Subject: Radio-controlled petrol buggies for our rental tracks

Hello,

We rent out radio-controlled cars on sand and gravel tracks. We want a 1:5 petrol desert buggy with a 45 cc engine and rear drive, and we would take 600 a year. Our drivers are beginners. They hit kerbs and posts, roll the car, and take 300 mm jumps at full speed. Dust and puddles are part of every day.

The car must fit a crate 950 x 550 x 320 mm inside and weigh no more than 17 kg, because one person lifts it. It should reach 55 km/h. Each wheel needs at least 70 mm of up and down travel, and standing on its wheels the car must clear a 40 mm stone anywhere between them. One tank has to last a half-hour session. If the radio signal or the on-board battery fails, the engine must stop by itself. Working lamps front and rear help us in the evening.

It has to fit what we already stock:
- Engine: a 45 cc two-stroke unit with clutch and pull starter, 3.2 kW, 2.8 N m, up to 16,500 rpm. It has three M5 threads in its foot, 44 mm under the crank, two more M5 at the front of the crankcase and one at the back. The clutch side has a 66 mm recess and four M5 threads on a 76 mm circle.
- Wheels: 170 mm diameter, 60 mm wide in front and 80 mm behind, on a 24 mm hexagon with an M12 nut.
- Charging: 6 V packs, through a 5.5 x 2.1 mm plug.
- Transmitters: 2.4 GHz. We keep our own.

We can pay up to 2,500 euros a car. Our mechanics work with hexagon keys and spanners, and would rather change one bent piece than a whole assembly.

Regards,
Fleet manager

## Design

**What a beginner does to it**

The jump sets the loads. At the 17 kg limit, a 300 mm drop brings 17 x 9.81 x 0.3 = 50 J. If the car stops within about 62 mm, the mean force is 50 / 0.062 plus its weight, or about 1 kN. Beginners land crooked, so I let one wheel take all of it. The second load is the engine's torque, and the third is a front wheel against a post.

**A backbone that includes the engine**

The simplest chassis is a flat plate. With 1 kN in the middle of a 570 mm wheelbase, the moment is 1,000 x 570 / 4 = 143 N m. A plate 146 mm wide and 3.42 mm thick has a section modulus of 285 mm³, so it would see 500 MPa and fold. I bend the same sheet into a channel with flanges 42.5 mm above the floor. Floor and flanges alone then give about 3,200 mm³ and 44 MPa, so the walls can have triangular windows. The sheet is 5052-H32, which yields at about 193 MPa but takes the 4.5 mm bends. 6061-T6 is stronger and would crack there.

The channel ends at the engine, where the starter and clutch need the width. A flat 6061-T6 plate, 4.76 mm thick, carries on rearward. Alone it would reach 68 N m / 217 mm³ = 313 MPa at the engine's screw holes, above its yield of 276 MPa. A thicker plate would cost weight. I use the crankcase instead: a brace joins its front threads to the chassis flanges, and a tie joins its rear thread to the gearbox. The engine becomes the upper chord, about 47 mm above the plate at the brace, and carries about 1.7 kN there.

**Wheels that stay upright**

One swinging arm per wheel would be cheapest, but the front lower arm swings through 42 degrees over its travel, and the tyre would lean with it. Double wishbones hold the front wheel's lean to about 8 degrees. At the ball joint the front travel is 84 mm vertically, and at the rear carrier's pin it is 93 mm. The front hinge pins are pitched nose up by 25 degrees, so a wheel that meets a kerb moves back as it rises.

A one-wheel landing turns a rear lower arm with about 124 N m: 1 kN at its outer pin, 114 mm out, plus the outward pull of the tyre's overhang. The damper acts 84 mm from the hinge, so it takes 1.5 kN. The crossbar that holds its top sees 32 N m at the bracket screw, about 39 MPa. Each damper has a main spring and a short tender spring. From ride height to the stops, all four sets store only about 13 J, so the oil must take most of a jump.

**Gearing**

55 km/h on 170 mm tyres is 1,716 rpm, so the ratio may be at most 16,500 / 1,716 = 9.6. I choose 8.38. In one step from a 17-tooth pinion, that needs a 142-tooth wheel 213 mm across, larger than the tyre. Two steps do it: 17 to 57 under a cover, then 18 to 45 through an idler in a closed box. Open chains would be smaller work, but they would run in sand.

The axle gets 2.8 x 8.38 = 23.5 N m. If one wheel takes it all, a 9 mm half shaft sees 164 MPa, which suits hardened 42CrMo4. The force at the tyres is 23.5 / 0.085 = 276 N. The rear tyres carry only about 95 N, so they spin first. The engine shifts in wide holes until the gear plate has set the gears' centres, and only then are its screws tightened.

**Steering, throttle and brake**

The steering axis meets the ground about 38 mm inside the tyre's middle and leans back by 25 degrees. A 100 N knock at the ground therefore turns the knuckle with 100 x 38 mm x cos 25°, about 3.4 N m. A rigid link would pass every crash to the servo's gears, so a sprung V on the left steering post gives way first. Its spring presses with 312 N, which gives 312 x tan 35° x 11 mm = 2.4 N m, and friction brings it to about 3. The servo is rated at 4.9 N m and stalls at 7.4, so it can always reach the slip point.

One smaller servo, rated at 1.65 N m, works throttle and brake. Each rod slides in a swivel against a spring, so one control can rest while the other moves. The brake rod's spring reaches about 41 N. On the 24 mm lever that presses the pads with 380 N. One disc on the layshaft then gives 2 x 0.4 x 380 x 17 mm = 5.2 N m, or 13 N m at the axle. The rear tyres grip for about 8 N m, so the brake can lock them.

**Where the price decides**

Die castings for the arms, knuckles and brackets would need a die for each shape, paid back over only 600 cars a year. I mill them from 6061-T6. The brackets and braces are plain outlines, cut from one side, with screw holes in their edges; the knuckles and rear carriers need four or five. Both knuckles are the same piece. The rear carriers are handed, because the wheels toe in by 3 degrees. Plain flat pieces, such as the rear plate and deck, are cut by laser. Moulds go where they earn their cost: 2,400 rims and 4,800 bead rings a year in PA6-GF30, and the radio box, gear cover and wing. Body and nose are formed from polycarbonate sheet, which needs only a light tool. Engine, servos, rod ends, bearings and receiver are bought.

**Wiring, building and mending**

The pack feeds a 10 A fuse, the switch and a distributor. The servos stall at 5 and 2.5 A, so both together stay under the fuse. The tail lamps' leads are tied along the cage rails. A separate switch earths the ignition when signal or supply is lost.

Assembly starts with the steering on the chassis, then the front suspension, the closed gearbox and the rear suspension. Tank, radio box and engine follow, then gears, exhaust, cage and body, and last the dampers, roof, bumper, wing and wheels. The pack charges in place through its socket. To change it, the front lamps, the body and the steering horn come off first, and then a hatch with two screws. Tie rods and camber links are turnbuckles, so front toe and rear camber need only spanners.

**Check against the brief**

- Crate: met, 852 x 490 x 281 mm in 950 x 550 x 320 mm.
- Mass: met by estimate, about 14 kg. The first car has to be weighed.
- 55 km/h: met by the gearing, 63 km/h at 16,500 rpm. Whether drag allows it is to be tested.
- Wheel travel: met, 84 mm in front and 93 mm behind, against 70 mm.
- 40 mm stone: met at ride height, with 45 mm under the front knuckles and 62 mm under the tray.
- 300 mm jump: to be tested. The tray meets flat ground shortly before the rear dampers reach their stops, so these need longer bump stops, and the damper oil needs tuning.
- Half-hour session: to be tested. The tank holds about 0.8 l.
- Engine stop: provided, to be tested. With a dead pack the engine stops, but nothing applies the brake. The car could then roll on into someone, so before release the throttle and brake servo must get a small 6 V reserve, which the pack keeps charged and which cannot feed the switch that earths the ignition, with a fail-safe that pulls the brake on when the pack fails. Its room in the radio box must still be checked, and the stopping distance must be tested with the pack unplugged. The model still lacks both the reserve and this fail-safe.
- Kerbs, posts, rolls, dust and puddles: to be tested. A post's force on the front arm must first be worked out.
- Engine, wheels, charging plug, radio band and lamps: met, with the engine's ten M5 threads and 66 mm recess, 170 mm wheels 60 and 80 mm wide on a 24 mm hexagon with an M12 nut, a 5.5 x 2.1 mm socket, 2.4 GHz, and two lamps at each end.
- 2,500 euros: not costed. Milling without dies, shared pieces and the bought engine serve it, but the car must be priced before release.
- Hexagon keys and spanners: missed. Cross-head screws hold the bead rings, servos and front bumper, and E-clips the hinge pins; socket screws must replace them.
- One bent piece at a time: met for arms and knuckles, which come off singly, missed for the welded cage and rear bumper, whose tubes need bolted joints.

Four weak spots stay open. The front toe changes by about 4 degrees over the travel, because the tie rods follow the wishbones only roughly; their inner ends must move. The rear bumper's stays bend at about 300 N and need thicker tube, but the bumper comes off with two screws. The body goes on before the front lamps, so they must come off before it does, and that includes every change of the pack; their brackets must be moved clear of it. The front tower also overhangs the bonnet's front edge by about 5 mm, so that edge has to be flexed past it until it is trimmed back.

design.py (build123d, millimetres) builds the pieces and their assembly, and ends with product, the parts list, where each made piece names the folder of its shop programs. Its other words: bodies: what moves as one, the first standing still; joins: how the copies of a body hold; joints: a tree, each at 0 in the pose drawn; stops: copies that meet at the end of a range; loops: pins that close a linkage; couples: gears, screws, belts and cables; followers: pushed along until they touch; rolls: how it runs on the floor; springs: their two ends; cables: drawn only; order: each copy with the way it comes from, and how far; show: about six seconds of the product at work; along: threaded on before the wire is fixed; pushed: stays until it is moved on; yearly: how many are made in a year; spec: the ratings, loads, sizes and flows of such a product; drives: what moves each axis. Part 1 of 5:

FILE: design.py
"""A 1:5 petrol desert buggy with rear drive. x runs rearward from the front axle, -y is its left side, z is up."""

import functools
import math
from collections import defaultdict
from contextlib import contextmanager

from build123d import *


# ---------------------------------------------------------------- main sizes
WHEELBASE, FRONT_TRACK, REAR_TRACK = 570, 395, 400
TYRE_D, FRONT_TYRE_W, REAR_TYRE_W = 170, 60, 80
AXLE_Z = TYRE_D / 2
CASTER = 25  # the whole front end is pitched nose up by this angle
HUB_FACE = 201  # y of the face that each wheel bears on
WHEEL_BEARINGS = (166, 179)  # y where each starts
SIDES = {"left": -1, "right": 1}

O, X, Y, Z = Vector(0, 0, 0), Vector(1, 0, 0), Vector(0, 1, 0), Vector(0, 0, 1)
CUT, COMMON = Mode.SUBTRACT, Mode.INTERSECT
PITCH = {3: 0.5, 4: 0.7, 5: 0.8, 6: 1.0, 12: 1.75}
CLEARANCE = {3: 3.4, 4: 4.5, 5: 5.5, 6: 6.6}
FLOAT = {4: 5.2, 5: 6.2}  # wider holes, in which the engine shifts until the gear plate has set the gears' centres
LEAD_IN, GRIP, PIN_GRIP = 0.3, 0.008, 0.02  # chamfers; the interference of a bearing's pressed ring, and of a pin in its hole
SLIP = 0.02  # a bearing that is pressed on its shaft slides in its seat


# ---------------------------------------------------------------- drawing aids
def polar(r, degrees, centre=(0, 0)):
    return centre[0] + r * math.cos(math.radians(degrees)), centre[1] + r * math.sin(math.radians(degrees))


def heading(a, b):
    return math.degrees(math.atan2(b[1] - a[1], b[0] - a[0]))


def rounded_path(points, radii, closed):
    """The straights and arcs through these corners."""
    edges, spans = [], []
    for k, (p, r) in enumerate(zip(points, radii)):
        if not r or not closed and k in (0, len(points) - 1):
            spans.append((p, None, p))
            continue
        a, b = (points[k - 1] - p).normalized(), (points[(k + 1) % len(points)] - p).normalized()
        half = math.radians(a.get_angle(b)) / 2
        spans.append((p + a * (r / math.tan(half)), p + (a + b).normalized() * (r / math.sin(half) - r), p + b * (r / math.tan(half))))
    for k, (start, middle, end) in enumerate(spans):
        if middle is not None:
            edges.append(Edge.make_three_point_arc(start, middle, end))
        following = spans[(k + 1) % len(spans)][0]
        if (closed or k < len(spans) - 1) and (following - end).length > 1e-6:
            edges.append(Edge.make_line(end, following))
    return Wire(edges)


def outline(corners, radius=0):
    """A sketch through corners (a, b) or (a, b, radius)."""
    return Face(rounded_path([Vector(*c[:2]) for c in corners], [c[2] if len(c) > 2 else radius for c in corners], True))


def rect(a0, a1, b0, b1, radius=0):
    return outline([(a0, b0), (a1, b0), (a1, b1), (a0, b1)], radius)


def disc(a, b, d):
    return Face(Wire.make_circle(d / 2, Plane((a, b, 0))))


def hexagon(flats):
    return outline([polar(flats / math.sqrt(3), 60 * k) for k in range(6)])


def lobes(*circles):
    """A sketch drawn taut round circles (a, b, radius), anticlockwise; a negative radius is a hollow."""
    normals = [heading(p, q) - math.degrees(math.acos((p[2] - q[2]) / math.dist(p[:2], q[:2]))) for p, q in zip(circles, circles[1:] + circles[:1])]
    edges = []
    for k, (a, b, r) in enumerate(circles):
        before, after, following = normals[k - 1], normals[k], circles[(k + 1) % len(circles)]
        if r:
            sweep_angle = (after - before) % 360 - (360 if r < 0 else 0)
            edges.append(Edge.make_three_point_arc(*(polar(r, before + sweep_angle * f, (a, b)) for f in (0, 0.5, 1))))
        edges.append(Edge.make_line(polar(r, after, (a, b)), polar(following[2], after, following[:2])))
    return Face(Wire(edges))


def both(half, index=0):
    """Corners of one half, followed by their mirror image in that coordinate."""
    return [*half, *(tuple(-v if k == index else v for k, v in enumerate(c)) for c in reversed(half) if c[index])]


def inset(corners, by):
    """The corners moved inward, their radii with them."""
    points = [Vector(*c[:2]) for c in corners]
    sense = math.copysign(1, sum(p.cross(q).Z for p, q in zip(points, points[1:] + points[:1])))
    moved = []
    for k, p in enumerate(points):
        a, b = (p - points[k - 1]).normalized(), (points[(k + 1) % len(points)] - p).normalized()
        q = p + Z.cross(a + b) * (sense * by / (1 + a.dot(b)))
        moved.append((q.X, q.Y, *(r and r - math.copysign(1, a.cross(b).Z) * sense * by for r in corners[k][2:])))
    return moved


def lattice(cells, rib, radius=2.2):
    """Windows that leave ribs of this width along the cells' edges."""
    return [outline(inset(cell, rib / 2), radius) for cell in cells]


def square_to(axis, level):
    """The sketch plane square to an axis: (y, z) across x, (x, z) across y, (x, y) across z."""
    return {"x": Plane.YZ.offset(level), "y": Plane.XZ.offset(-level), "z": Plane.XY.offset(level)}[axis]


def slab(axis, sketch, start, end, mode=Mode.ADD):
    """Extrudes one sketch, or several, along an axis."""
    faces = [square_to(axis, start).location * f for s in (sketch if isinstance(sketch, list) else [sketch]) for f in s.faces()]
    return extrude(faces, amount=abs(end - start), dir={"x": X, "y": Y, "z": Z}[axis] * math.copysign(1, end - start), mode=mode)


def blend(axis, sketches, mode=Mode.ADD, ruled=True):
    """Lofts through (level, sketch) along an axis."""
    return loft([square_to(axis, level).location * f for level, f in sketches], ruled=ruled, mode=mode)


def seat(point, z=Z, x=None):
    """A place whose z axis points this way."""
    z = Vector(z).normalized()
    x = Vector(x) if x is not None else X if abs(z.X) < 0.9 else Y
    return Plane(Vector(point), x - z * x.dot(z), z).location


def lying(point, x, y):
    """A place given by its x and y axes."""
    return seat(point, Vector(x).cross(Vector(y)), x)


def spun(profile, place=Location(), mode=Mode.ADD):
    """Revolves a profile (radius, z) about the place's z axis."""
    return revolve(place * (Plane.XZ.location * outline(profile)), Axis.Z.located(place), mode=mode)


def edged(profile, size=LEAD_IN):
    """A turned profile with a lead-in chamfer on each square outside corner."""
    points = [Vector(*c[:2]) for c in profile]
    sense, corners = sum(p.cross(q).Z for p, q in zip(points, points[1:] + points[:1])), []
    for k, p in enumerate(points):
        a, b = p - points[k - 1], points[(k + 1) % len(points)] - p
        if p.X and len(profile[k]) == 2 and abs(a.dot(b)) < 1e-6 and a.cross(b).Z * sense > 0 and min(a.length, b.length) > 3 * size:
            corners += [tuple(p - a.normalized() * size)[:2], tuple(p + b.normalized() * size)[:2]]
        else:
            corners.append(profile[k])
    return corners


def stepped(start, *steps, bore=0):
    """A turned profile from z = start through steps (diameter, z at its end)."""
    corners = [(bore / 2, start)]
    for d, end in steps:
        corners += [(d / 2, start), (d / 2, end)]
        start = end
    return corners + [(bore / 2, start)]


def round_bar(a, b, d, mode=Mode.ADD):
    a, b = Vector(a), Vector(b)
    return extrude(seat(a, b - a) * disc(0, 0, d), amount=(b - a).length, dir=(b - a).normalized(), mode=mode)


def drilled(points, way, d, depth):
    """Holes from these points, running that way."""
    extrude([seat(p, way) * disc(0, 0, d) for p in points], amount=depth, dir=way, mode=CUT)


def tapped(points, way, d, depth):
    """Blind threads, with the core hole two pitches deeper."""
    drilled(points, way, d, depth)
    drilled(points, way, d - PITCH[d], depth + 2 * PITCH[d])


def sunk(points, way, d, depth):
    """Clearance holes for countersunk screws."""
    head, hole = 1.12 * d + 0.05, CLEARANCE[d] / 2
    for p in points:
        spun([(0, -1), (head, -1), (head, 0), (hole, head - hole), (hole, depth), (0, depth)], seat(p, way), CUT)


def bearing_seat(point, way, d, depth):
    spun([(0, 0), (d / 2 + LEAD_IN, 0), (d / 2, LEAD_IN), (d / 2, depth), (0, depth)], seat(point, way), CUT)


def bent(points, radius, d, wall=0):
    """Rod or tube bent through these corners."""
    points = [Vector(p) for p in points]
    section = disc(0, 0, d) - disc(0, 0, d - 2 * wall) if wall else disc(0, 0, d)
    return sweep(seat(points[0], points[1] - points[0]) * section, rounded_path(points, [radius] * len(points), False))


def toothed(teeth, root, foot, tip, half, module):
    """Teeth whose flanks stand half(r) degrees off their middles; the first is centred on +x."""
    flank, toe = (foot, (foot + tip) / 2, tip), half(foot) + math.degrees(0.12 * module / root)
    edges = []
    for k in range(teeth):
        a = 360 * k / teeth
        rising, falling = [polar(r, a - half(r)) for r in flank], [polar(r, a + half(r)) for r in reversed(flank)]
        edges += [Edge.make_line(polar(root, a - toe), rising[0]), Edge.make_three_point_arc(*rising), Edge.make_line(rising[-1], falling[0]),
                  Edge.make_three_point_arc(*falling), Edge.make_line(falling[-1], polar(root, a + toe)),
                  Edge.make_line(polar(root, a + toe), polar(root, a + 360 / teeth - toe))]
    return Face(Wire(edges))


def gear_outline(module, teeth, backlash):
    """Involute teeth of 20 degrees."""
    pitch_r = module * teeth / 2
    base, root, tip = pitch_r * math.cos(math.radians(20)), pitch_r - 1.25 * module, pitch_r + module
    involute = lambda r: math.degrees(math.sqrt((r / base) ** 2 - 1) - math.acos(base / r))
    half = lambda r: math.degrees((math.pi * module / 2 - backlash) / 2 / pitch_r) + involute(pitch_r) - involute(max(r, base))
    return toothed(teeth, root, max(base, root + 0.3 * module), tip, half, module)


def serrations(teeth, d, root, play=0):
    """The corners of a servo's spline."""
    return [polar((across + play) / 2, 360 * (k + share) / teeth) for k in range(teeth) for across, share in ((root, -0.4), (d, -0.1), (d, 0.1), (root, 0.4))]


# ---------------------------------------------------------------- chassis
FRONT = Location((0, 0, AXLE_Z), (0, CASTER, 0))  # the front end's own axes: x along its hinge pins


def front(u, y, w):
    return (FRONT * Location((u, y, w))).position


PIN_WAY, FRONT_UP = front(1, 0, 0) - front(0, 0, 0), front(0, 0, 1) - front(0, 0, 0)

CHASSIS_T = 3.42
FLOOR_Z, FLANGE_Z = 69.5, 112  # upper faces
UNDER_Z = FLOOR_Z - CHASSIS_T
FLOOR_HALF, FLANGE_HALF, WALL_ANGLE, CHASSIS_BEND_R = 43, 73, 72, 4.5
WALL_FROM, FLANGE_FROM, CHASSIS_END = 98, 112, 400
TONGUE_HALF, TONGUE_TOP, TONGUE_END = 15, -5, -54  # the kicked-up tongue, in the front end's axes
KICK_U = (front(0, 0, TONGUE_TOP).Z - FLOOR_Z) / math.sin(math.radians(CASTER))
KICK_X = front(KICK_U, 0, TONGUE_TOP).X
KICK_SETBACK = CHASSIS_BEND_R * math.tan(math.radians(CASTER / 2))
LOW_SETBACK, HIGH_SETBACK = (r * math.tan(math.radians(WALL_ANGLE / 2)) for r in (CHASSIS_BEND_R, CHASSIS_BEND_R + CHASSIS_T))
WALL_SLANT = (FLANGE_Z - FLOOR_Z) / math.sin(math.radians(WALL_ANGLE))
WALL_TOP_Y = polar(WALL_SLANT, WALL_ANGLE, (FLOOR_HALF, 0))[0]
WALL_FLAT = WALL_SLANT - LOW_SETBACK - HIGH_SETBACK
FLOOR_PLAN = both([(KICK_X + KICK_SETBACK, TONGUE_HALF), (50, TONGUE_HALF, 15), (90, FLOOR_HALF - LOW_SETBACK, 8), (CHASSIS_END, FLOOR_HALF - LOW_SETBACK)], 1)
WALL_PLAN = [(WALL_FROM, 0), (CHASSIS_END, 0), (CHASSIS_END, WALL_FLAT), (FLANGE_FROM, WALL_FLAT)]  # x, and the way up the wall
WINDOW_LOW, WINDOW_HIGH, WINDOW_PITCH = 7.5, WALL_FLAT - 7.5, 39
WALL_WINDOWS = [[(x - 30, a), (x + 30, a), (x + 3, b), (x - 3, b)] for k in range(7) for x in [138 + WINDOW_PITCH * k]
                for a, b in [(WINDOW_HIGH, WINDOW_LOW) if k % 2 else (WINDOW_LOW, WINDOW_HIGH)]]
FLANGE_PLAN = [(FLANGE_FROM, WALL_TOP_Y + HIGH_SETBACK), (CHASSIS_END, WALL_TOP_Y + HIGH_SETBACK), (CHASSIS_END, FLANGE_HALF, 4), (FLANGE_FROM + 14, FLANGE_HALF, 4)]
FLANGE_SCREW_Y = 67
DECK_SCREWS, LID_SCREWS, TANK_SCREWS, OUTRIGGER_SCREWS = (138, 156), (194, 226), (256, 286), (372, 386)  # x along the flanges
HOOP_X, ROLL_BAR_X = 172, 356
BULKHEAD_SCREWS, BUMPER_SCREWS = [(-13, 0), (11, 0)], [(-46, -8), (-46, 8)]
POST_X, POST_Y = 110, 25  # the steering shafts
MOUNT_SCREWS = [(POST_X, y) for y in (-8, 8)]
PLATE_SCREWS = [(x, y) for x in (381, 393) for y in (-26, 26)]
TRAY_SCREWS = [(x, y) for x in (387, 482) for y in (-12, 12)]


def bend_zone(centre, start, end):
    """The section of a bend in the chassis, between two angles about its centre."""
    inner, outer = ([polar(r, a, centre) for a in (start, (start + end) / 2, end)] for r in (CHASSIS_BEND_R, CHASSIS_BEND_R + CHASSIS_T))
    return Face(Wire([Edge.make_three_point_arc(*inner), Edge.make_line(inner[2], outer[2]), Edge.make_three_point_arc(*outer[::-1]), Edge.make_line(outer[0], inner[0])]))


def make_chassis():
    wall = lying((0, *polar(LOW_SETBACK, WALL_ANGLE, (FLOOR_HALF, FLOOR_Z))), X, (0, *polar(1, WALL_ANGLE)))
    with BuildPart() as chassis:
        slab("x", bend_zone((FLOOR_HALF - LOW_SETBACK, FLOOR_Z + CHASSIS_BEND_R), -90, WALL_ANGLE - 90), WALL_FROM, CHASSIS_END)
        extrude(wall * (outline(WALL_PLAN) - [outline(w, 2.5) for w in WALL_WINDOWS]), amount=CHASSIS_T, dir=-Plane(wall).z_dir)
        slab("x", bend_zone((WALL_TOP_Y + HIGH_SETBACK, FLANGE_Z - CHASSIS_T - CHASSIS_BEND_R), 90, 90 + WALL_ANGLE), FLANGE_FROM, CHASSIS_END)
        slab("z", outline(FLANGE_PLAN), FLANGE_Z - CHASSIS_T, FLANGE_Z)
        drilled([(x, FLANGE_SCREW_Y, FLANGE_Z) for x in (*DECK_SCREWS, *LID_SCREWS, *TANK_SCREWS, *OUTRIGGER_SCREWS, HOOP_X, ROLL_BAR_X)], -Z, CLEARANCE[4], CHASSIS_T)
        mirror(about=Plane.XZ)
        slab("z", outline(FLOOR_PLAN), UNDER_Z, FLOOR_Z)
        slab("y", bend_zone((KICK_X + KICK_SETBACK, FLOOR_Z + CHASSIS_BEND_R), -90 - CASTER, -90), -TONGUE_HALF, TONGUE_HALF)
        tongue = outline(both([(TONGUE_END, TONGUE_HALF, 4), (KICK_U - KICK_SETBACK, TONGUE_HALF)], 1))
        extrude(FRONT * Pos(0, 0, TONGUE_TOP) * tongue, amount=CHASSIS_T, dir=-FRONT_UP)
        drilled([front(u, y, TONGUE_TOP) for u, y in BULKHEAD_SCREWS], -FRONT_UP, CLEARANCE[5], CHASSIS_T)
        drilled([front(u, y, TONGUE_TOP) for u, y in BUMPER_SCREWS], -FRONT_UP, CLEARANCE[4], CHASSIS_T)
        sunk([(x, y, UNDER_Z) for x, y in MOUNT_SCREWS + PLATE_SCREWS], Z, 4, CHASSIS_T)
        drilled([(x, y, UNDER_Z) for x, y in TRAY_SCREWS[:2]], Z, CLEARANCE[4], CHASSIS_T)
    return chassis.part


PLATE_T = 4.76
PLATE_Z = FLOOR_Z + PLATE_T
PLATE_PLAN = both([(374, 35, 4), (520, 35, 30), (540, 33, 30), (622, 33, 8)], 1)
TANK_STOP = (391.2, 0)  # the clip behind the tank
ENGINE_SCREWS = [(434, -18), (434, 8), (468, -5)]
POD_ARM_SCREWS = {"left": (501, -28), "right": (479, 28)}
GEARBOX_FEET = [(x, y) for x in (514, 544) for y in (-11, 11)]
REAR_BULKHEAD_Y, REAR_BULKHEAD_T = 22.5, 11
REAR_BULKHEAD_SCREWS = [(x, s * (REAR_BULKHEAD_Y + 4.5)) for x in (554, 604) for s in (-1, 1)]


def make_rear_plate():
    with BuildPart() as plate:
        slab("z", outline(PLATE_PLAN) - rect(562, 610, -14, 14, 8), 0, PLATE_T)
        drilled([(x, y, 0) for x, y in [*PLATE_SCREWS, *TRAY_SCREWS, TANK_STOP]], Z, 4, PLATE_T)
        sunk([(x, y, 0) for x, y in [*GEARBOX_FEET, *REAR_BULKHEAD_SCREWS, *POD_ARM_SCREWS.values()]], Z, 4, PLATE_T)
        drilled([(x, y, 0) for x, y in ENGINE_SCREWS], Z, FLOAT[5], PLATE_T)
    return plate.part


DECK_T, DECK_BRACE_X, BRACE_Y, BRACE_T = 6.5, 92.5, 24.5, 8
DECK_Z = FLANGE_Z + DECK_T
DECK_PLAN = both([(85, 44, 8), (132, 71, 8), (163, 71, 3), (163, 42.5, 3), (121.5, 42.5, 5)], 1)
AERIAL, LID_TAB, HATCH_SCREWS = (141, -47), (131, -52), [(x, 52) for x in (131, 153)]


def make_front_deck():
    with BuildPart() as deck:
        slab("z", outline(DECK_PLAN), 0, DECK_T)
        slab("z", rect(94, 114, -11, 11, 5), 0, DECK_T, CUT)
        for s in (-1, 1):
            bearing_seat((POST_X, s * POST_Y, 0), Z, 16 - GRIP, 5)
            drilled([(POST_X, s * POST_Y, 0)], Z, 13, DECK_T)
            drilled([(x, s * FLANGE_SCREW_Y, 0) for x in DECK_SCREWS], Z, CLEARANCE[4], DECK_T)
            sunk([(DECK_BRACE_X, s * BRACE_Y, 0)], Z, 4, DECK_T)
        drilled([(*p, DECK_T) for p in (LID_TAB, *HATCH_SCREWS)], -Z, 4, DECK_T)
        drilled([(*AERIAL, DECK_T)], -Z, 3.93, DECK_T)
    return deck.part


# ---------------------------------------------------------------- front suspension, in the front end's axes: (y, w) across the pins
PIN_D, PIN_PLAY, CLIP_GROOVE, ARM_T, ARM_HALF, FORK_HALF, FORK_PLAY = 6, 0.1, 0.8, 11, 32, 22, 0.2
LUG_HALF = FORK_HALF - FORK_PLAY
JOINT_REACH, STUD_RISE, STUD_THREAD, SHANK_THREAD = 16, 10, 8, 10  # ball joints: ball to the link's end, ball to the stud's seat
JAM_NUT = 3  # the height of the thin nut that locks each rod end
FRONT_LOWER_PIN, FRONT_LOWER_BALL = (23, 3), (150, -20)
FRONT_UPPER_PIN, FRONT_UPPER_BALL = (32, 64), (140, 54)
FRONT_DAMPER_U, FRONT_DAMPER_EYE, FRONT_DAMPER_ALONG = 3, (40, 133), 92
EYE_W, EYE_SLOT, EYE_HOLE, EYE_BORE = 9, 9.4, 5.2, 7.1
FRONT_LOWER_END = math.dist(FRONT_LOWER_PIN, FRONT_LOWER_BALL) - JOINT_REACH
FRONT_UPPER_END = math.dist(FRONT_UPPER_PIN, FRONT_UPPER_BALL) - JOINT_REACH
FRONT_LINK, REAR_LINK = (27, 26.5), (33, -25)  # where the anti-roll links stand on the lower arms
BULKHEAD_TOP, NOSE_TOP, NOSE_WALL, NOSE_SCREW_U = 71, 84, 1.2, 14
FRONT_BAR_W, BAR_D, CLAMP_DROP, FRONT_CLAMP_Y, BRACE_FOOT_U = 24, 2.5, 7, 11, -14


def make_front_bulkhead():
    right = [(*FRONT_LOWER_PIN, 8), (26, 19, -8), (26, 47, -8), (*FRONT_UPPER_PIN, 7)]
    with BuildPart() as bulkhead:
        slab("x", lobes(*both(right)), -LUG_HALF, LUG_HALF)
        slab("x", outline(both([(14, BULKHEAD_TOP - 1), (14, BULKHEAD_TOP), (7, BULKHEAD_TOP, 5), (7, NOSE_TOP - NOSE_WALL, 2)])), -LUG_HALF, LUG_HALF)
        slab("x", rect(-15, 15, BULKHEAD_TOP, NOSE_TOP), -LUG_HALF, NOSE_SCREW_U - 8, CUT)
        slab("x", outline(both([(12, 38), (12, 52), (18, 64)]), 5), -LUG_HALF, LUG_HALF, CUT)
        slab("x", rect(-13, 13, 13.5, 26.5, 5), -LUG_HALF, LUG_HALF, CUT)
        slab("x", rect(-12, 12, 16, 48, 5), 12 - LUG_HALF, LUG_HALF, CUT)
        drilled([(-LUG_HALF, s * 11, 4) for s in (-1, 1)], X, 10, 2 * LUG_HALF)
        for s in (-1, 1):
            drilled([(-LUG_HALF, s * y, w) for y, w in (FRONT_LOWER_PIN, FRONT_UPPER_PIN)], X, PIN_D, 2 * LUG_HALF)
            tapped([(BRACE_FOOT_U, s * BRACE_Y, BULKHEAD_TOP)], -Z, 4, 8)
            tapped([(-LUG_HALF, s * FRONT_CLAMP_Y, FRONT_BAR_W + CLAMP_DROP)], X, 4, 8)
        tapped([(u, y, TONGUE_TOP) for u, y in BULKHEAD_SCREWS], Z, 5, 14)
        tapped([(NOSE_SCREW_U, 0, NOSE_TOP - NOSE_WALL)], -Z, 4, 9)
    return bulkhead.part


def wishbone(corners, windows):
    """A flat arm along x with a fork of two round eyes on its hinge pin."""
    fork = [(-ARM_T / 2, ARM_HALF), (-ARM_T / 2, FORK_HALF), (10, FORK_HALF, 3.2), (10, -FORK_HALF, 3.2), (-ARM_T / 2, -FORK_HALF), (-ARM_T / 2, -ARM_HALF)]
    slab("z", outline(fork + corners) - windows, -ARM_T / 2, ARM_T / 2)
    slab("y", rect(-ARM_T, 0, -ARM_T, ARM_T) - disc(0, 0, ARM_T), -ARM_HALF, ARM_HALF, CUT)
    drilled([(0, -ARM_HALF, 0)], Y, PIN_D, 2 * ARM_HALF)


FRONT_ARM_CELLS = [[(14, -27), (34, -27), (36, -8), (14, -2)], [(14, -2), (36, -8), (36, 8), (14, 23)], [(24, 17), (36, 8), (52, 6), (50, 23), (36, 24)],
                   [(34, -27), (56, -27), (52, -10), (36, -8)], [(56, -27), (80, -17), (70, -6), (52, -10)], [(52, -10), (70, -6), (72, 6), (52, 6)],
                   [(52, 6), (72, 6), (76, 16), (50, 23)]]
FRONT_EYE_SCREW_B = -12


def make_front_lower_arm():
    end, mount = FRONT_LOWER_END, FRONT_DAMPER_ALONG
    with BuildPart() as arm:
        eye_slot = rect(mount - 16, mount + 8, FRONT_DAMPER_U - EYE_SLOT / 2, FRONT_DAMPER_U + EYE_SLOT / 2, 2.2)
        wishbone([(58, -ARM_HALF, 30), (100, -14, 10), (end, -7), (end, 7), (100, 17, 10), (26, ARM_HALF, 30)], [*lattice(FRONT_ARM_CELLS, 3), eye_slot])
        drilled([(end, 0, 0)], -X, 6, SHANK_THREAD + 1.5)
        drilled([(end, 0, 0)], -X, 5, end - mount - 5)
        drilled([(mount, FRONT_EYE_SCREW_B, 0)], -Y, 9, 12)
        drilled([(mount, FRONT_EYE_SCREW_B, 0)], Y, EYE_HOLE, FRONT_DAMPER_U - FRONT_EYE_SCREW_B)
        drilled([(mount, FRONT_DAMPER_U, 0)], Y, 5, 20)
        drilled([(*FRONT_LINK, ARM_T / 2)], -Z, 4, ARM_T)
    return arm.part


def make_front_upper_arm():
    end = FRONT_UPPER_END
    with BuildPart() as arm:
        window = outline([(16, -25, 4), (62, -23, 8), (79, -7, 4), (79, 9, 4), (62, 25, 8), (16, 25, 4)])
        wishbone([(64, -29, 10), (86, -8, 4), (end, -8), (end, 8), (88, 8, 4), (65, 31, 10)], window)
        drilled([(end, 0, 0)], -X, 6, 16)
    return arm.part


UPRIGHT_HALF, BOSS_HALF = 8, 16
TIE_OUTER, STEERING_ARM_T, STEERING_ARM_SCREWS = (48, 143, 41), 9, (154, 164)
STEERING_ARM_W = TIE_OUTER[2] - STUD_RISE - STEERING_ARM_T / 2
BOSS_END = WHEEL_BEARINGS[1] + 6


def wheel_bearing_boss(start):
    """The block round a wheel's two bearings, with the shoulder between them."""
    slab("y", rect(-BOSS_HALF, BOSS_HALF, -BOSS_HALF, BOSS_HALF, 4.5), start, BOSS_END)
    bearing_seat((0, start, 0), Y, 24 + SLIP, WHEEL_BEARINGS[0] + 6 - start)
    bearing_seat((0, BOSS_END, 0), -Y, 24 + SLIP, 6)
    drilled([(0, start, 0)], Y, 21, BOSS_END - start)


def make_knuckle():
    low, high = FRONT_LOWER_BALL[1] - STUD_RISE, FRONT_UPPER_BALL[1] - STUD_RISE
    side = [(143, low - 10, 3), (170, low - 10, 6), (178, -BOSS_HALF, 5), (BOSS_END, -BOSS_HALF), (BOSS_END, BOSS_HALF), (178, BOSS_HALF, 5), (168, 34, 6), (149, high, 3), (133, high, 2), (133, high - 11, 3),
            (163, 16, 5), (163, low, 3.2), (143, low, 2)]
    with BuildPart() as knuckle:
        slab("x", outline(side), -UPRIGHT_HALF, UPRIGHT_HALF)
        wheel_bearing_boss(163)
        drilled([(0, 150, 0)], Y, 24 + SLIP, 13)
        drilled([(0, FRONT_LOWER_BALL[0], low)], -Z, 5, 10)
        tapped([(0, FRONT_UPPER_BALL[0], high)], -Z, 5, 9.5)
        drilled([(-UPRIGHT_HALF, y, STEERING_ARM_W) for y in STEERING_ARM_SCREWS], X, CLEARANCE[4], 2 * UPRIGHT_HALF)
    return knuckle.part


def make_steering_arm():
    inner, outer = STEERING_ARM_SCREWS
    with BuildPart() as arm:
        slab("z", lobes((UPRIGHT_HALF, inner - 5, 0), (*TIE_OUTER[:2], 6), (UPRIGHT_HALF + 14, outer + 4, 0), (UPRIGHT_HALF, outer + 4, 0)), -STEERING_ARM_T / 2, STEERING_ARM_T / 2)
        drilled([(*TIE_OUTER[:2], STEERING_ARM_T / 2)], -Z, 5, STEERING_ARM_T)
        tapped([(UPRIGHT_HALF, y, 0) for y in STEERING_ARM_SCREWS], X, 4, 10)
    return arm.part


TOWER_FROM, WEB_FROM, TOWER_TO, TOWER_UNDER = -6, 11, 19, 126
FRONT_BRACE_W, REAR_BRACE_W = 103, 134
TOWER_CELLS = [[(2, 123), (22, 123), (22, 112), (14, 108)], [(-2, 123), (-22, 123), (-22, 112), (-14, 108)], [(0, 121), (-14, 102), (14, 102)]]


def make_front_tower():
    y, w = FRONT_DAMPER_EYE
    with BuildPart() as tower:
        slab("x", outline(both([(y + 7, TOWER_UNDER, 6.9), (y + 7, w + 4, 5), (29, 148, 10), (12, 141, 20)])), TOWER_FROM, TOWER_TO)
        slab("x", outline(both([(27, TOWER_UNDER + 1), (27, 116, 10), (30, 106, 10), (30, 96, 3), (19, 96, 2), (14, 99.5, 5)])) - lattice(TOWER_CELLS, 3, 1.7), WEB_FROM, TOWER_TO)
        for s in (-1, 1):
            slab("y", rect(FRONT_DAMPER_U - EYE_SLOT / 2, FRONT_DAMPER_U + EYE_SLOT / 2, TOWER_UNDER - 4, w + 9, 2.1), s * (y - 9), s * (y + 20), CUT)
            drilled([(TOWER_FROM, s * y, w)], X, EYE_HOLE, FRONT_DAMPER_U - TOWER_FROM)
            drilled([(FRONT_DAMPER_U, s * y, w)], X, 5, TOWER_TO - FRONT_DAMPER_U)
            drilled([(TOWER_FROM, s * BRACE_Y, h) for h in (FRONT_BRACE_W, REAR_BRACE_W)], X, CLEARANCE[4], TOWER_TO - TOWER_FROM)
    return tower.part


def make_front_brace():
    u, low, w = BRACE_FOOT_U, BULKHEAD_TOP, FRONT_BRACE_W
    side = [(u - 6, low), (u + 14, low), (u + 14, low + 9, 5), (u + 19, w - 9, 4), (WEB_FROM, w - 7), (WEB_FROM, w + 6), (u + 11, w + 6, 5), (u + 5, w - 10, 8),
            (u + 5, low + 5, 1.6), (u - 6, low + 5, 2)]
    with BuildPart() as brace:
        slab("y", outline(side), -BRACE_T / 2, BRACE_T / 2)
        drilled([(u, 0, low)], Z, CLEARANCE[4], 5)
        tapped([(WEB_FROM, 0, w)], -X, 4, 9)
    return brace.part


def make_rear_brace():
    """In the car's axes: from the back of the tower down to the deck."""
    corner = lambda u, w: (front(u, 0, w).X, front(u, 0, w).Z)
    x = DECK_BRACE_X
    side = [(x - 6, DECK_Z), (x + 6, DECK_Z), (x + 6, 160, 30), (*corner(TOWER_TO + 14, REAR_BRACE_W + 6), 5), corner(TOWER_TO, REAR_BRACE_W + 6),
            corner(TOWER_TO, REAR_BRACE_W - 14), (x - 6, 158, 20)]
    with BuildPart() as brace:
        slab("y", outline(side), -BRACE_T / 2, BRACE_T / 2)
        slab("y", lobes((x, 158, 2.2), (x - 8, 181, 3.5)), -BRACE_T / 2, BRACE_T / 2, CUT)
        tapped([(x, 0, DECK_Z)], Z, 4, 11)
        tapped([front(TOWER_TO, 0, REAR_BRACE_W)], PIN_WAY, 4, 7)
    return brace.part


def hinge_pin_profile(grip):
    """A groove for an E-clip at each end."""
    d, near = PIN_D - PIN_PLAY, grip / 2 + 0.1
    return edged(stepped(-near - 2.6, (d, -near - CLIP_GROOVE), (5, -near), (d, near), (5, near + CLIP_GROOVE), (d, near + 2.6)))


def make_turned(profile):
    with BuildPart() as piece:
        spun(profile)
    return piece.part


def make_hinge_pin():
    return make_turned(hinge_pin_profile(2 * ARM_HALF))


LINK_HEIGHT, LINK_EYE_T = 14, 2.4  # the anti-roll bar slides through the eye of each link
BAR_LINK = edged(stepped(-9, (4, -1.5), (3, 0), (8.5, LINK_HEIGHT + 4.5)))
CLAMP_T = 6


def make_bar_link():
    with BuildPart() as link:
        spun(BAR_LINK)
        slab("z", [rect(-5, 5, s * LINK_EYE_T / 2, s * 5) for s in (-1, 1)], 5, LINK_HEIGHT + 5, CUT)
        drilled([(0, -4, LINK_HEIGHT)], Y, 4.6, 8)
    return link.part


def make_bar_clamp():
    with BuildPart() as clamp:
        slab("z", rect(-4.5, CLAMP_DROP + 4.5, -4.5, 4.5, 2), 0, CLAMP_T)
        slab("z", rect(-1.35, 1.35, -5, 5), 0, BAR_D + 0.1, CUT)
        drilled([(CLAMP_DROP, 0, 0)], Z, CLEARANCE[4], CLAMP_T)
    return clamp.part


def on_arm(pin, end, along, above=0):
    """A point of an arm, seen along its pin."""
    return polar(above, heading(pin, end) + 90, polar(along, heading(pin, end), pin))


def anti_roll_path(x, z, straight, pin, end, along, link_x, tip):
    """Across the car, along it to the links, and outward through their eyes."""
    eye, slope = on_arm(pin, end, along, ARM_T / 2 + LINK_HEIGHT), heading(pin, end)
    half = [(x, straight, z), (link_x, straight, eye[1] + (straight - eye[0]) * math.tan(math.radians(slope))), (link_x, *polar(tip, slope, eye))]
    return [(a, -b, c) for a, b, c in reversed(half)] + half


FRONT_BAR = [front(*p) for p in anti_roll_path(-LUG_HALF - BAR_D / 2 - 0.05, FRONT_BAR_W, 29, FRONT_LOWER_PIN, FRONT_LOWER_BALL, *FRONT_LINK, 23)]
BAR_BEND_R = 6


def make_wire(path, radius, d, wall=0):
    with BuildPart() as wire:
        bent(path, radius, d, wall)
    return wire.part


def make_front_anti_roll_bar():
    return make_wire(FRONT_BAR, BAR_BEND_R, BAR_D)


# ---------------------------------------------------------------- steering
TIE_INNER = Vector(POST_X - 43, POST_Y, 116.5)  # each tie rod swings roughly with its wishbones, so the toe changes by about 4 degrees over the travel
BELLCRANK_TOP, BELLCRANK_T, DRAG_R, LINK_T = TIE_INNER.Z - STUD_RISE, 9, 28, 3.04
MOUNT_TOP, SERVO_LEVER_Z, HORN_T, HORN_R = FLOOR_Z + 8, 137, 6, 24
STEERING_SERVO = (148.5, -22)
SERVO_LINK_L = math.dist((POST_X, -POST_Y), STEERING_SERVO)
TIE_ROD_L = (front(*TIE_OUTER) - TIE_INNER).length - 2 * JOINT_REACH
TIE_ROD_AF, TIE_SLOT, CROSS_PIN = 11.112, 4.4, 3
STEERING_SPLINE, THROTTLE_SPLINE, SPLINE_PLAY = (15, 8, 7.1), (25, 6, 5.4), 0.05  # the servos' outputs: teeth, tip and root diameter

# The servo saver: a spring holds the V on the lever in the groove of a hub on the post. At 3 N m, well under the servo's stall, the lever starts to slip down and round.
SAVER_D, SAVER_ANGLE, SAVER_HALF, SAVER_GAP, SAVER_HEX = 22, 35, 5, 0.6, 6.5
SAVER_RISE, SAVER_BASE = SAVER_HALF * math.tan(math.radians(SAVER_ANGLE)), SERVO_LEVER_Z + HORN_T
SAVER_SEAT_Z, SAVER_HEX_Z, SAVER_TOP, SAVER_POCKET = 120, SAVER_BASE + 4, SAVER_BASE + 8, 4.5
SAVER_SPRING = (SERVO_LEVER_Z + SAVER_POCKET - SAVER_SEAT_Z, 27.5, 3, 2.8, 18.5)  # fitted and free length, active coils, wire, outside
SAVER_SEAT = edged(stepped(FLANGE_Z + 5, (10.4, DECK_Z + 0.3), (SAVER_SPRING[4], SAVER_SEAT_Z), (12.4, SAVER_SEAT_Z + 3), bore=8.1))


def make_steering_mount():
    with BuildPart() as mount:
        slab("z", lobes((0, -POST_Y, 10.5), (0, POST_Y, 10.5)), 0, MOUNT_TOP - FLOOR_Z)
        for s in (-1, 1):
            bearing_seat((0, s * POST_Y, MOUNT_TOP - FLOOR_Z), -Z, 16 - GRIP, 5)
            drilled([(0, s * POST_Y, 0)], Z, 13, MOUNT_TOP - FLOOR_Z)
        drilled([(0, y, 0) for _, y in MOUNT_SCREWS], Z, 4, MOUNT_TOP - FLOOR_Z)
    return mount.part


def steering_shaft_profile(*steps):
    return edged(stepped(MOUNT_TOP - 5, (8, MOUNT_TOP), (9.97, FLANGE_Z), (8, FLANGE_Z + 5), *steps))


IDLER_POST, SERVO_POST = steering_shaft_profile(), steering_shaft_profile((7.95, SAVER_TOP - 0.2))
BELLCRANK_PIN_Z = BELLCRANK_TOP - BELLCRANK_T / 2


def make_idler_post():
    with BuildPart() as post:
        spun(IDLER_POST)
        drilled([(0, -5, BELLCRANK_PIN_Z)], Y, CROSS_PIN, 10)
    return post.part


def make_servo_post():
    with BuildPart() as post:
        spun(SERVO_POST)
        drilled([(0, -5, BELLCRANK_PIN_Z)], Y, CROSS_PIN, 10)
        slab("z", disc(0, 0, 10) - Rot(0, 0, 90) * hexagon(SAVER_HEX - 0.05), SAVER_HEX_Z, SAVER_TOP, CUT)
        tapped([(0, 0, SAVER_TOP - 0.2)], -Z, 4, 11)
    return post.part


def make_bellcrank():
    reach = POST_X - TIE_INNER.X
    with BuildPart() as crank:
        slab("z", lobes((0, 0, 9), (-reach, 0, 5.5)), -BELLCRANK_T, 0)
        drilled([O], -Z, 10, BELLCRANK_T)
        drilled([(-DRAG_R, 0, 0)], -Z, 4, BELLCRANK_T)
        drilled([(-reach, 0, 0)], -Z, 5, BELLCRANK_T)
        drilled([(0, -10, -BELLCRANK_T / 2)], Y, CROSS_PIN - PIN_GRIP, 20)
    return crank.part


def make_flat_link(length):
    with BuildPart() as link:
        slab("z", lobes((0, 0, 5.5), (length, 0, 5.5)), 0, LINK_T)
        drilled([O, (length, 0, 0)], Z, 5, LINK_T)
    return link.part


def make_drag_link():
    return make_flat_link(2 * POST_Y)


def make_servo_link():
    return make_flat_link(SERVO_LINK_L)


def make_servo_lever():
    r, ridge = SAVER_D / 2, both([(SAVER_HALF + 2, 0), (SAVER_HALF + 2, HORN_T), (SAVER_HALF, HORN_T, 3.2), (0, HORN_T + SAVER_RISE, 3)])
    with BuildPart() as lever:
        slab("y", outline(ridge), -r, r)
        slab("z", disc(0, 0, SAVER_D), 0, HORN_T + SAVER_RISE, COMMON)
        slab("z", lobes((0, 0, r), (r + 3, -r + 1, -5), (HORN_R, 0, 4.5), (r + 3, r - 1, -5)), 0, HORN_T)
        slab("z", disc(0, 0, SAVER_SPRING[4] + 0.5) - disc(0, 0, 12.2), 0, SAVER_POCKET, CUT)
        drilled([O], Z, 8, HORN_T + SAVER_RISE)
        drilled([(HORN_R, 0, 0)], Z, 4, HORN_T)
    return lever.part


SAVER_HUB = edged([(4.05, SAVER_BASE + SAVER_GAP), (SAVER_D / 2, SAVER_BASE + SAVER_GAP), (SAVER_D / 2, SAVER_TOP), (SAVER_HEX / 2, SAVER_TOP), (SAVER_HEX / 2, SAVER_HEX_Z), (4.05, SAVER_HEX_Z)])


def make_saver_hub():
    with BuildPart() as hub:
        spun(SAVER_HUB)
        slab("y", outline(both([(SAVER_HALF, SAVER_BASE), (0, SAVER_BASE + SAVER_RISE, 2)])), -SAVER_D, SAVER_D, CUT)
        slab("z", hexagon(SAVER_HEX), SAVER_HEX_Z, SAVER_TOP, CUT)
    return hub.part


def make_saver_seat():
    return make_turned(SAVER_SEAT)


def make_saver_spring():
    return make_spring(SAVER_SPRING[0], *SAVER_SPRING[3:])


def make_steering_horn():
    with BuildPart() as horn:
        slab("z", lobes((0, 0, 7.5), (HORN_R, 0, 4.5)), 0, HORN_T)
        slab("z", outline(serrations(*STEERING_SPLINE, SPLINE_PLAY)), 0, HORN_T, CUT)  # fits the 15-tooth servo spline
        drilled([(HORN_R, 0, 0)], Z, 4, HORN_T)
    return horn.part


def make_tie_rod():
    """A turnbuckle: the thread at z = 0 is left-handed."""
    end = SHANK_THREAD + 7
    with BuildPart() as rod:
        slab("z", hexagon(TIE_ROD_AF), 0, TIE_ROD_L)
        slab("y", lobes((0, end + TIE_SLOT / 2, TIE_SLOT / 2), (0, TIE_ROD_L - end - TIE_SLOT / 2, TIE_SLOT / 2)), -TIE_ROD_AF, TIE_ROD_AF, CUT)
        tapped([O], Z, 6, SHANK_THREAD + 3)
        tapped([(0, 0, TIE_ROD_L)], -Z, 6, SHANK_THREAD + 3)
    return rod.part


# ---------------------------------------------------------------- dampers: z runs from the upper eye toward the lower one
DAMPER_D, DAMPER_BORE, ROD_D, GUIDE_L, PISTON_T = 24, 19, 7.938, 7, 4  # thread M24 x 1; the rod is of ground bar
CAP_FROM, CAP_CEILING, CAP_HEX_TO, CAP_TO, CAP_AF = 8, 11, 18, 24, 27
COLLAR_FROM, COLLAR_GROOVE, COLLAR_TO, DAMPER_THREAD_TO = 31, 35, 38, 46
FOOT_L, SEAT_T, SEAT_RISE = 18, 2, 9
SPRING_OD, SPRING_WIRE, DIVIDER_T = 31, {"front": 2.1, "rear": 2.3}, 2
DAMPER_BODY_END = {"front": 91, "rear": 108}
DAMPER_STROKE, BUMP_L = {"front": 70, "rear": 84}, {"front": 13, "rear": 11}
TENDER_L = {"front": 16, "rear": 32}  # the short upper springs, as they sit
SPRING_SAG, SPRING_COILS, TENDER_COILS = {"front": 23, "rear": 39}, 8, 3  # how far the car's weight (23 and 57 N a damper) squeezes the main springs, and the active coils
TAIL_L, BUMP_D, PORT_STEP, NUT_END = 10, 12, 0.6, 7.5
CAP_SEAL, COLLAR_RING, RING_CORD, RING_ROOM = 19, 24, 1.5, 1.2  # O-rings, squeezed by a fifth


def damper_body_profile(end):
    r, seal = 4, end - GUIDE_L + 2
    return edged([(DAMPER_BORE / 2, CAP_CEILING), (DAMPER_D / 2, CAP_CEILING), (DAMPER_D / 2, DAMPER_THREAD_TO), (11.2, DAMPER_THREAD_TO), (11.2, DAMPER_THREAD_TO + 3),
                  (DAMPER_D / 2, DAMPER_THREAD_TO + 3), (DAMPER_D / 2, DAMPER_THREAD_TO + 4), (11.6, DAMPER_THREAD_TO + 5), (11.6, end - 6), (8, end - 3), (8, end), (r, end), (r, seal + 2.5), (5.65, seal + 2.5), (5.65, seal), (r, seal),
                  (r, end - GUIDE_L, 0), *((DAMPER_BORE / 2 - less, end - GUIDE_L - back) for less, back in ((0.15, 0), (0.15, PORT_STEP), (0, PORT_STEP)))])


def make_front_damper_body():
    return make_turned(damper_body_profile(DAMPER_BODY_END["front"]))


def make_rear_damper_body():
    return make_turned(damper_body_profile(DAMPER_BODY_END["rear"]))


DAMPER_CAP = edged([(0, -6), (7.5, -6), (7.5, CAP_FROM), (15.5, CAP_FROM), (15.5, CAP_HEX_TO), (CAP_AF / 2, CAP_HEX_TO), (CAP_AF / 2, CAP_TO), (DAMPER_D / 2, CAP_TO),
                    (DAMPER_D / 2, CAP_CEILING + 2), (12.2, CAP_CEILING + 2), (12.2, CAP_CEILING), (11.1, CAP_CEILING, 0), (11.1, CAP_CEILING - RING_ROOM), (0, CAP_CEILING - RING_ROOM)])


def make_damper_cap():
    with BuildPart() as cap:
        spun(DAMPER_CAP)
        slab("z", disc(0, 0, 34) - hexagon(CAP_AF + 0.2), CAP_FROM, CAP_HEX_TO, CUT)
        slab("z", rect(-8, 8, -8, 8) - rect(-EYE_W / 2, EYE_W / 2, -5.5, 5.5, 2), -6, CAP_FROM, CUT)
        drilled([(-8, 0, 0)], X, EYE_BORE, 16)
    return cap.part


COLLAR = edged([(DAMPER_D / 2, COLLAR_FROM), (17, COLLAR_FROM), (17, COLLAR_TO), (13, COLLAR_TO), (13, COLLAR_TO + 2), (DAMPER_D / 2, COLLAR_TO + 2),
                *((DAMPER_D / 2 + deep, COLLAR_GROOVE + z, 0) for deep, z in ((0, 1), (RING_ROOM, 1), (RING_ROOM, -1), (0, -1)))])  # the O-ring's drag keeps the setting
EYE_BUSH = edged(stepped(-EYE_SLOT / 2, (EYE_BORE - 0.1, EYE_SLOT / 2), bore=EYE_HOLE), 0.15)  # the screw clamps it, and the eye turns on it
DIVIDER = edged(stepped(-2, (26, 0), (32, DIVIDER_T), (26, DIVIDER_T + 2), bore=23.4))
SPRING_SEAT = edged([(3.1, 0), (8.5, 0), (16, SEAT_RISE - 2), (16, SEAT_RISE), (13, SEAT_RISE), (13, SEAT_RISE + 2), (12, SEAT_RISE + 2), (12, SEAT_RISE - 1),
                     (8.6, SEAT_T + 2), (8.6, SEAT_T), (3.1, SEAT_T)])
PISTON = edged(stepped(0, (DAMPER_BORE - 0.15, PISTON_T), bore=5.1), 0.8)
PORT_R = 6.5
PISTON_PORTS = [polar(PORT_R, a) for a in (0, 90, 180, 270)]


def make_preload_collar():
    return make_turned(COLLAR)


def make_spring_divider():
    return make_turned(DIVIDER)


def make_eye_bush():
    return make_turned(EYE_BUSH)


def make_bump_stop(length):
    return make_turned(stepped(0, (BUMP_D, length), bore=7.5))


def make_bellows(length):
    """From the neck of the damper body to the foot of the bump stop."""
    folds = round(length / 10)
    inside = [(7.6, 0), (7.6, 3), *((10.6 if k % 2 else 8, 3 + (length - 9) * k / (2 * folds)) for k in range(1, 2 * folds + 1)), (0.95 * BUMP_D / 2, length - 3), (0.95 * BUMP_D / 2, length)]
    return make_turned(inside + [(r + 0.8, z) for r, z in reversed(inside)])


def make_spring_seat():
    return make_turned(SPRING_SEAT)


def make_damper_piston():
    with BuildPart() as piston:
        spun(PISTON)
        drilled([(*p, 0) for p in PISTON_PORTS], Z, 1.6, PISTON_T)
    return piston.part


def rod_shank(end):
    return DAMPER_STROKE[end] + GUIDE_L


def damper_rod_profile(end):
    """From the shoulder on the spring seat toward the piston."""
    top = rod_shank(end)
    return edged(stepped(-TAIL_L - SEAT_T, (6, -1.5), (4.6, 0), (ROD_D, top), (5.05, top + PISTON_T - 1.6), (3.9, top + PISTON_T - 0.4), (5, top + PISTON_T + NUT_END)))


def make_front_damper_rod():
    return make_turned(damper_rod_profile("front"))


def make_rear_damper_rod():
    return make_turned(damper_rod_profile("rear"))


def make_damper_foot():
    with BuildPart() as foot:
        slab("x", lobes((0, 0, 5.5), (5.5, FOOT_L, 0), (-5.5, FOOT_L, 0)), -EYE_W / 2, EYE_W / 2)
        drilled([(-EYE_W / 2, 0, 0)], X, EYE_BORE, EYE_W)
        tapped([(0, 0, FOOT_L)], -Z, 6, TAIL_L + 1.5)
    return foot.part


def make_spring(length, wire, outside=SPRING_OD):
    return make_turned(stepped(0, (outside, length), bore=outside - 2 * wire))


# ---------------------------------------------------------------- rear suspension: (y, z) across the pins
REAR_ARM_X = WHEELBASE + 10
REAR_LOWER_PIN, REAR_OUTER_PIN = (40, 82), (154, 53)
REAR_UPPER_PIN, REAR_UPPER_BALL = (40, 140), (148, 127)
REAR_DAMPER_X, REAR_DAMPER_EYE, REAR_DAMPER_ALONG = 602, (73, 241), 101
REAR_LOWER_L = math.dist(REAR_LOWER_PIN, REAR_OUTER_PIN)
REAR_UPPER_END, OUTER_FORK_HALF, CARRIER_LUG_HALF, TOE_IN = 68, 18, 7.3, 3
CAMBER_LINK_L = math.dist(REAR_UPPER_PIN, REAR_UPPER_BALL) - JOINT_REACH - REAR_UPPER_END
REAR_DECK_UNDER, REAR_BULKHEAD_FROM, REAR_BULKHEAD_TO, REAR_BAR_Z = 156, 546, 612, 99
REAR_DECK_Z = REAR_DECK_UNDER + PLATE_T
DIFF = (WHEELBASE, 114)  # x, z
REAR_ARM_CELLS = [[(15, -21), (49, -19), (34, 2), (15, 2)], [(15, 2), (34, 2), (34, 27), (15, 27)], [(36, 1), (54, -23), (76, -2), (52, 6)],
                  [(58, -23), (100, -22), (92, -2), (78, -2)], [(50, 27), (52, 6), (76, -2), (82, 10), (80, 27)]]

def make_rear_lower_arm():
    end, axle, eye = REAR_LOWER_L, WHEELBASE - REAR_ARM_X, REAR_DAMPER_X - REAR_ARM_X
    tip, mount, gap = end + ARM_T / 2, REAR_DAMPER_ALONG, CARRIER_LUG_HALF + FORK_PLAY
    with BuildPart() as arm:
        wishbone([(14, -ARM_HALF, 20), (60, axle - OUTER_FORK_HALF, 30), (tip, axle - OUTER_FORK_HALF), (tip, axle - gap), (end - 11, axle - gap, 3.2),
                  (end - 11, axle + gap, 3.2), (tip, axle + gap), (tip, axle + OUTER_FORK_HALF), (mount + 7, axle + OUTER_FORK_HALF, 2.2), (mount + 7, eye - EYE_SLOT / 2, 2),
                  (mount - 15, eye - EYE_SLOT / 2, 2.2), (mount - 15, eye + EYE_SLOT / 2, 2.2), (mount + 7, eye + EYE_SLOT / 2), (mount + 7, ARM_HALF, 2)], lattice(REAR_ARM_CELLS, 4))
        slab("y", rect(end, end + ARM_T, -ARM_T, ARM_T) - disc(end, 0, ARM_T), -ARM_HALF, ARM_HALF, CUT)
        drilled([(end, axle - OUTER_FORK_HALF, 0)], Y, PIN_D, 2 * OUTER_FORK_HALF)
        drilled([(mount, ARM_HALF, 0)], -Y, EYE_HOLE, ARM_HALF - eye)
        tapped([(mount, eye - EYE_SLOT / 2, 0)], -Y, 5, 12)
        drilled([(*REAR_LINK, ARM_T / 2)], -Z, 4, ARM_T)
    return arm.part


def make_rear_upper_arm():
    end, axle = REAR_UPPER_END, WHEELBASE - REAR_ARM_X
    with BuildPart() as arm:
        wishbone([(8, -ARM_HALF, 6), (28, axle - 9, 15), (end, axle - 7), (end, axle + 7), (50, axle + 9, 20), (9, ARM_HALF, 6)], outline([(16, -17), (42, -10), (16, 14)], 3))
        tapped([(end, axle, 0)], -X, 6, SHANK_THREAD + 2)
    return arm.part


CAMBER_THREAD, CAMBER_FLATS = JAM_NUT + 2, 10  # how far its thread runs on past the arm's end; the spanner's size
CAMBER_LINK = edged(stepped(-SHANK_THREAD, (6, CAMBER_THREAD + 2), (11, CAMBER_LINK_L)))


def make_camber_link():
    """A turnbuckle: the rod end's thread is left-handed."""
    with BuildPart() as link:
        spun(CAMBER_LINK)
        slab("z", [rect(s * CAMBER_FLATS / 2, s * 7, -7, 7) for s in (-1, 1)], CAMBER_LINK_L - 9, CAMBER_LINK_L, CUT)
        tapped([(0, 0, CAMBER_LINK_L)], -Z, 6, SHANK_THREAD + 2.5)
    return link.part


def toed(s):
    """Turns a rear wheel's axes inward about the middle of its carrier's pin."""
    return Location((0, s * REAR_OUTER_PIN[0], 0), (0, 0, s * TOE_IN)) * Location((0, -s * REAR_OUTER_PIN[0], 0))


def make_right_carrier():
    """Drawn along its axle; the lug and its pin lie square to the car."""
    (y, low), high = (REAR_OUTER_PIN[0], REAR_OUTER_PIN[1] - AXLE_Z), REAR_UPPER_BALL[1] - STUD_RISE - AXLE_Z
    start, car = WHEEL_BEARINGS[0], toed(1).inverse()
    side = [(y - 7, low - 7, 6.9), (170, low - 7, 8), (180, -BOSS_HALF, 5), (BOSS_END, -BOSS_HALF), (BOSS_END, BOSS_HALF), (180, BOSS_HALF, 5), (170, high, 8), (141, high, 2), (141, high - 12, 3), (start, high - 14, 5),
            (start, low + 10, 5), (y - 7, low + 7, 6)]
    with BuildPart() as carrier:
        slab("x", outline(side), -UPRIGHT_HALF, UPRIGHT_HALF)
        wheel_bearing_boss(start)
        slab("z", [car * rect(s * CARRIER_LUG_HALF, s * 20, y - 16, y + 10, 4) for s in (-1, 1)], low - 7, low + 12, CUT)
        drilled([(car * Location((-BOSS_HALF, y, low))).position], Plane(car).x_dir, PIN_D, 2 * BOSS_HALF)
        drilled([(car * Location((0, REAR_UPPER_BALL[0], high))).position], -Z, 5, 14)
    return carrier.part


def make_left_carrier():
    with BuildPart() as carrier:
        add(mirror(make_right_carrier(), Plane.XZ, mode=Mode.PRIVATE))
    return carrier.part


def make_carrier_pin():
    return make_turned(hinge_pin_profile(2 * OUTER_FORK_HALF))


def make_rear_bulkhead(side):
    inner, outer = REAR_BULKHEAD_Y, REAR_BULKHEAD_Y + REAR_BULKHEAD_T
    screw_y = side * REAR_BULKHEAD_SCREWS[1][1]
    with BuildPart() as bulkhead:
        slab("y", rect(REAR_BULKHEAD_FROM, REAR_BULKHEAD_TO, PLATE_Z, REAR_DECK_UNDER, 2), side * inner, side * outer)
        slab("y", [disc(*DIFF, 38), rect(593, 602, 96, 130, 4)], side * inner, side * outer, CUT)
        slab("y", rect(560, 598, PLATE_Z + 4, REAR_DECK_UNDER - 4, 6.5), side * inner, side * (inner + 5), CUT)
        for y, z in (REAR_LOWER_PIN, REAR_UPPER_PIN):
            slab("y", rect(REAR_ARM_X - LUG_HALF, REAR_ARM_X + LUG_HALF, z - 6, z + 6), side * outer, side * (y + 6))
            drilled([(REAR_ARM_X - LUG_HALF, side * y, z)], X, PIN_D, 2 * LUG_HALF)
        tapped([(x, screw_y, PLATE_Z) for x, _ in REAR_BULKHEAD_SCREWS[::2]], Z, 4, 13)
        tapped([(x, screw_y, REAR_DECK_UNDER) for x, _ in REAR_BULKHEAD_SCREWS[::2]], -Z, 4, 13)
        tapped([(REAR_BULKHEAD_TO, screw_y, REAR_BAR_Z + CLAMP_DROP)], -X, 4, 7.5)
    return bulkhead.part


def make_left_bulkhead():
    return make_rear_bulkhead(-1)


def make_right_bulkhead():
    return make_rear_bulkhead(1)


REAR_BAR = anti_roll_path(REAR_BULKHEAD_TO + BAR_D / 2 + 0.05, REAR_BAR_Z, 58, REAR_LOWER_PIN, REAR_OUTER_PIN, REAR_LINK[0], REAR_ARM_X + REAR_LINK[1], 13)


def make_rear_anti_roll_bar():
    return make_wire(REAR_BAR, BAR_BEND_R, BAR_D)


BRACKET_Y, WING_MOUNT_Y = 50, 42
BRACKET_FEET, WING_MOUNT_FEET = (546, 588), (620, 680)
SILENCER_X, SILENCER_Z, HANGER_Y, REAR_BUMPER_SCREWS = 660, 108, 28, [(699, y) for y in (-30, 30)]
REAR_DECK_SIDE = [(566, 19, 8), (537, 24, 3), (537, 56, 5), (598, 56, 6), (610, 48.5, 6), (706, 48.5, 6), (706, 19, 4), (625, 19, 10)]


def make_rear_deck():
    with BuildPart() as deck:
        slab("z", outline(both(REAR_DECK_SIDE, 1)) - rect(576, 614, -14, 14, 8), 0, PLATE_T)
        for s in (-1, 1):
            sunk([(x, s * BRACKET_Y, 0) for x in BRACKET_FEET] + [(x, s * WING_MOUNT_Y, 0) for x in WING_MOUNT_FEET], Z, 4, PLATE_T)
            drilled([(SILENCER_X, s * HANGER_Y, 0)], Z, CLEARANCE[4], PLATE_T)
        drilled([(x, y, 0) for x, y in REAR_BULKHEAD_SCREWS + REAR_BUMPER_SCREWS], Z, CLEARANCE[4], PLATE_T)
    return deck.part


CROSSBAR_FROM, CROSSBAR_TO, CROSSBAR_SCREW_Z = REAR_DAMPER_X - 9, REAR_DAMPER_X + 12, 241
RAIL_BOLT, STRUT_BOLT = (571, 221), (586, 206)
BRACKET_CELLS = [[(548, 177), (572, 177), (560, 198)], [(574, 177), (590, 177), (588, 198), (563, 199)], [(563, 201), (581, 201), (580, 215), (571, 214)],
                 [(577, 218), (590, 214), (590, 233), (581, 233)]]


def make_shock_bracket():
    a, b, z = *BRACKET_FEET, REAR_DECK_Z
    side = [(a - 8, z), (a + 8, z), (a + 12, z + 9, 4), (b - 11, z + 9, 4), (b - 7, z), (b + 7, z), (CROSSBAR_FROM, 215), (CROSSBAR_FROM, 247, 2), (577, 247, 5), (a - 8, z + 8, 6)]
    with BuildPart() as bracket:
        slab("y", outline(side) - lattice(BRACKET_CELLS, 3.5, 1.7), -BRACE_T / 2, BRACE_T / 2)
        tapped([(x, 0, z) for x in BRACKET_FEET], Z, 4, 9)
        tapped([(CROSSBAR_FROM, 0, CROSSBAR_SCREW_Z)], -X, 4, 10)
        drilled([(x, -BRACE_T / 2, h) for x, h in (RAIL_BOLT, STRUT_BOLT)], Y, CLEARANCE[4], BRACE_T)
    return bracket.part


def make_crossbar():
    y, z = REAR_DAMPER_EYE
    with BuildPart() as bar:
        slab("x", outline(both([(28, 233, 100), (y - 12, z - 7), (y + 7, z - 7, 6.9), (y + 7, z + 9, 7), (y - 12, z + 10, 30), (26, 245, 100)])), CROSSBAR_FROM, CROSSBAR_TO)
        for s in (-1, 1):
            slab("z", rect(REAR_DAMPER_X - EYE_SLOT / 2, REAR_DAMPER_X + EYE_SLOT / 2, s * (y - 9), s * (y + 20), 2.2), z - 9, z + 12, CUT)
            drilled([(CROSSBAR_FROM, s * y, z)], X, EYE_HOLE, REAR_DAMPER_X - CROSSBAR_FROM)
            drilled([(REAR_DAMPER_X, s * y, z)], X, 5, CROSSBAR_TO - REAR_DAMPER_X)
            drilled([(CROSSBAR_FROM, s * BRACKET_Y, CROSSBAR_SCREW_Z)], X, CLEARANCE[4], CROSSBAR_TO - CROSSBAR_FROM)
    return bar.part
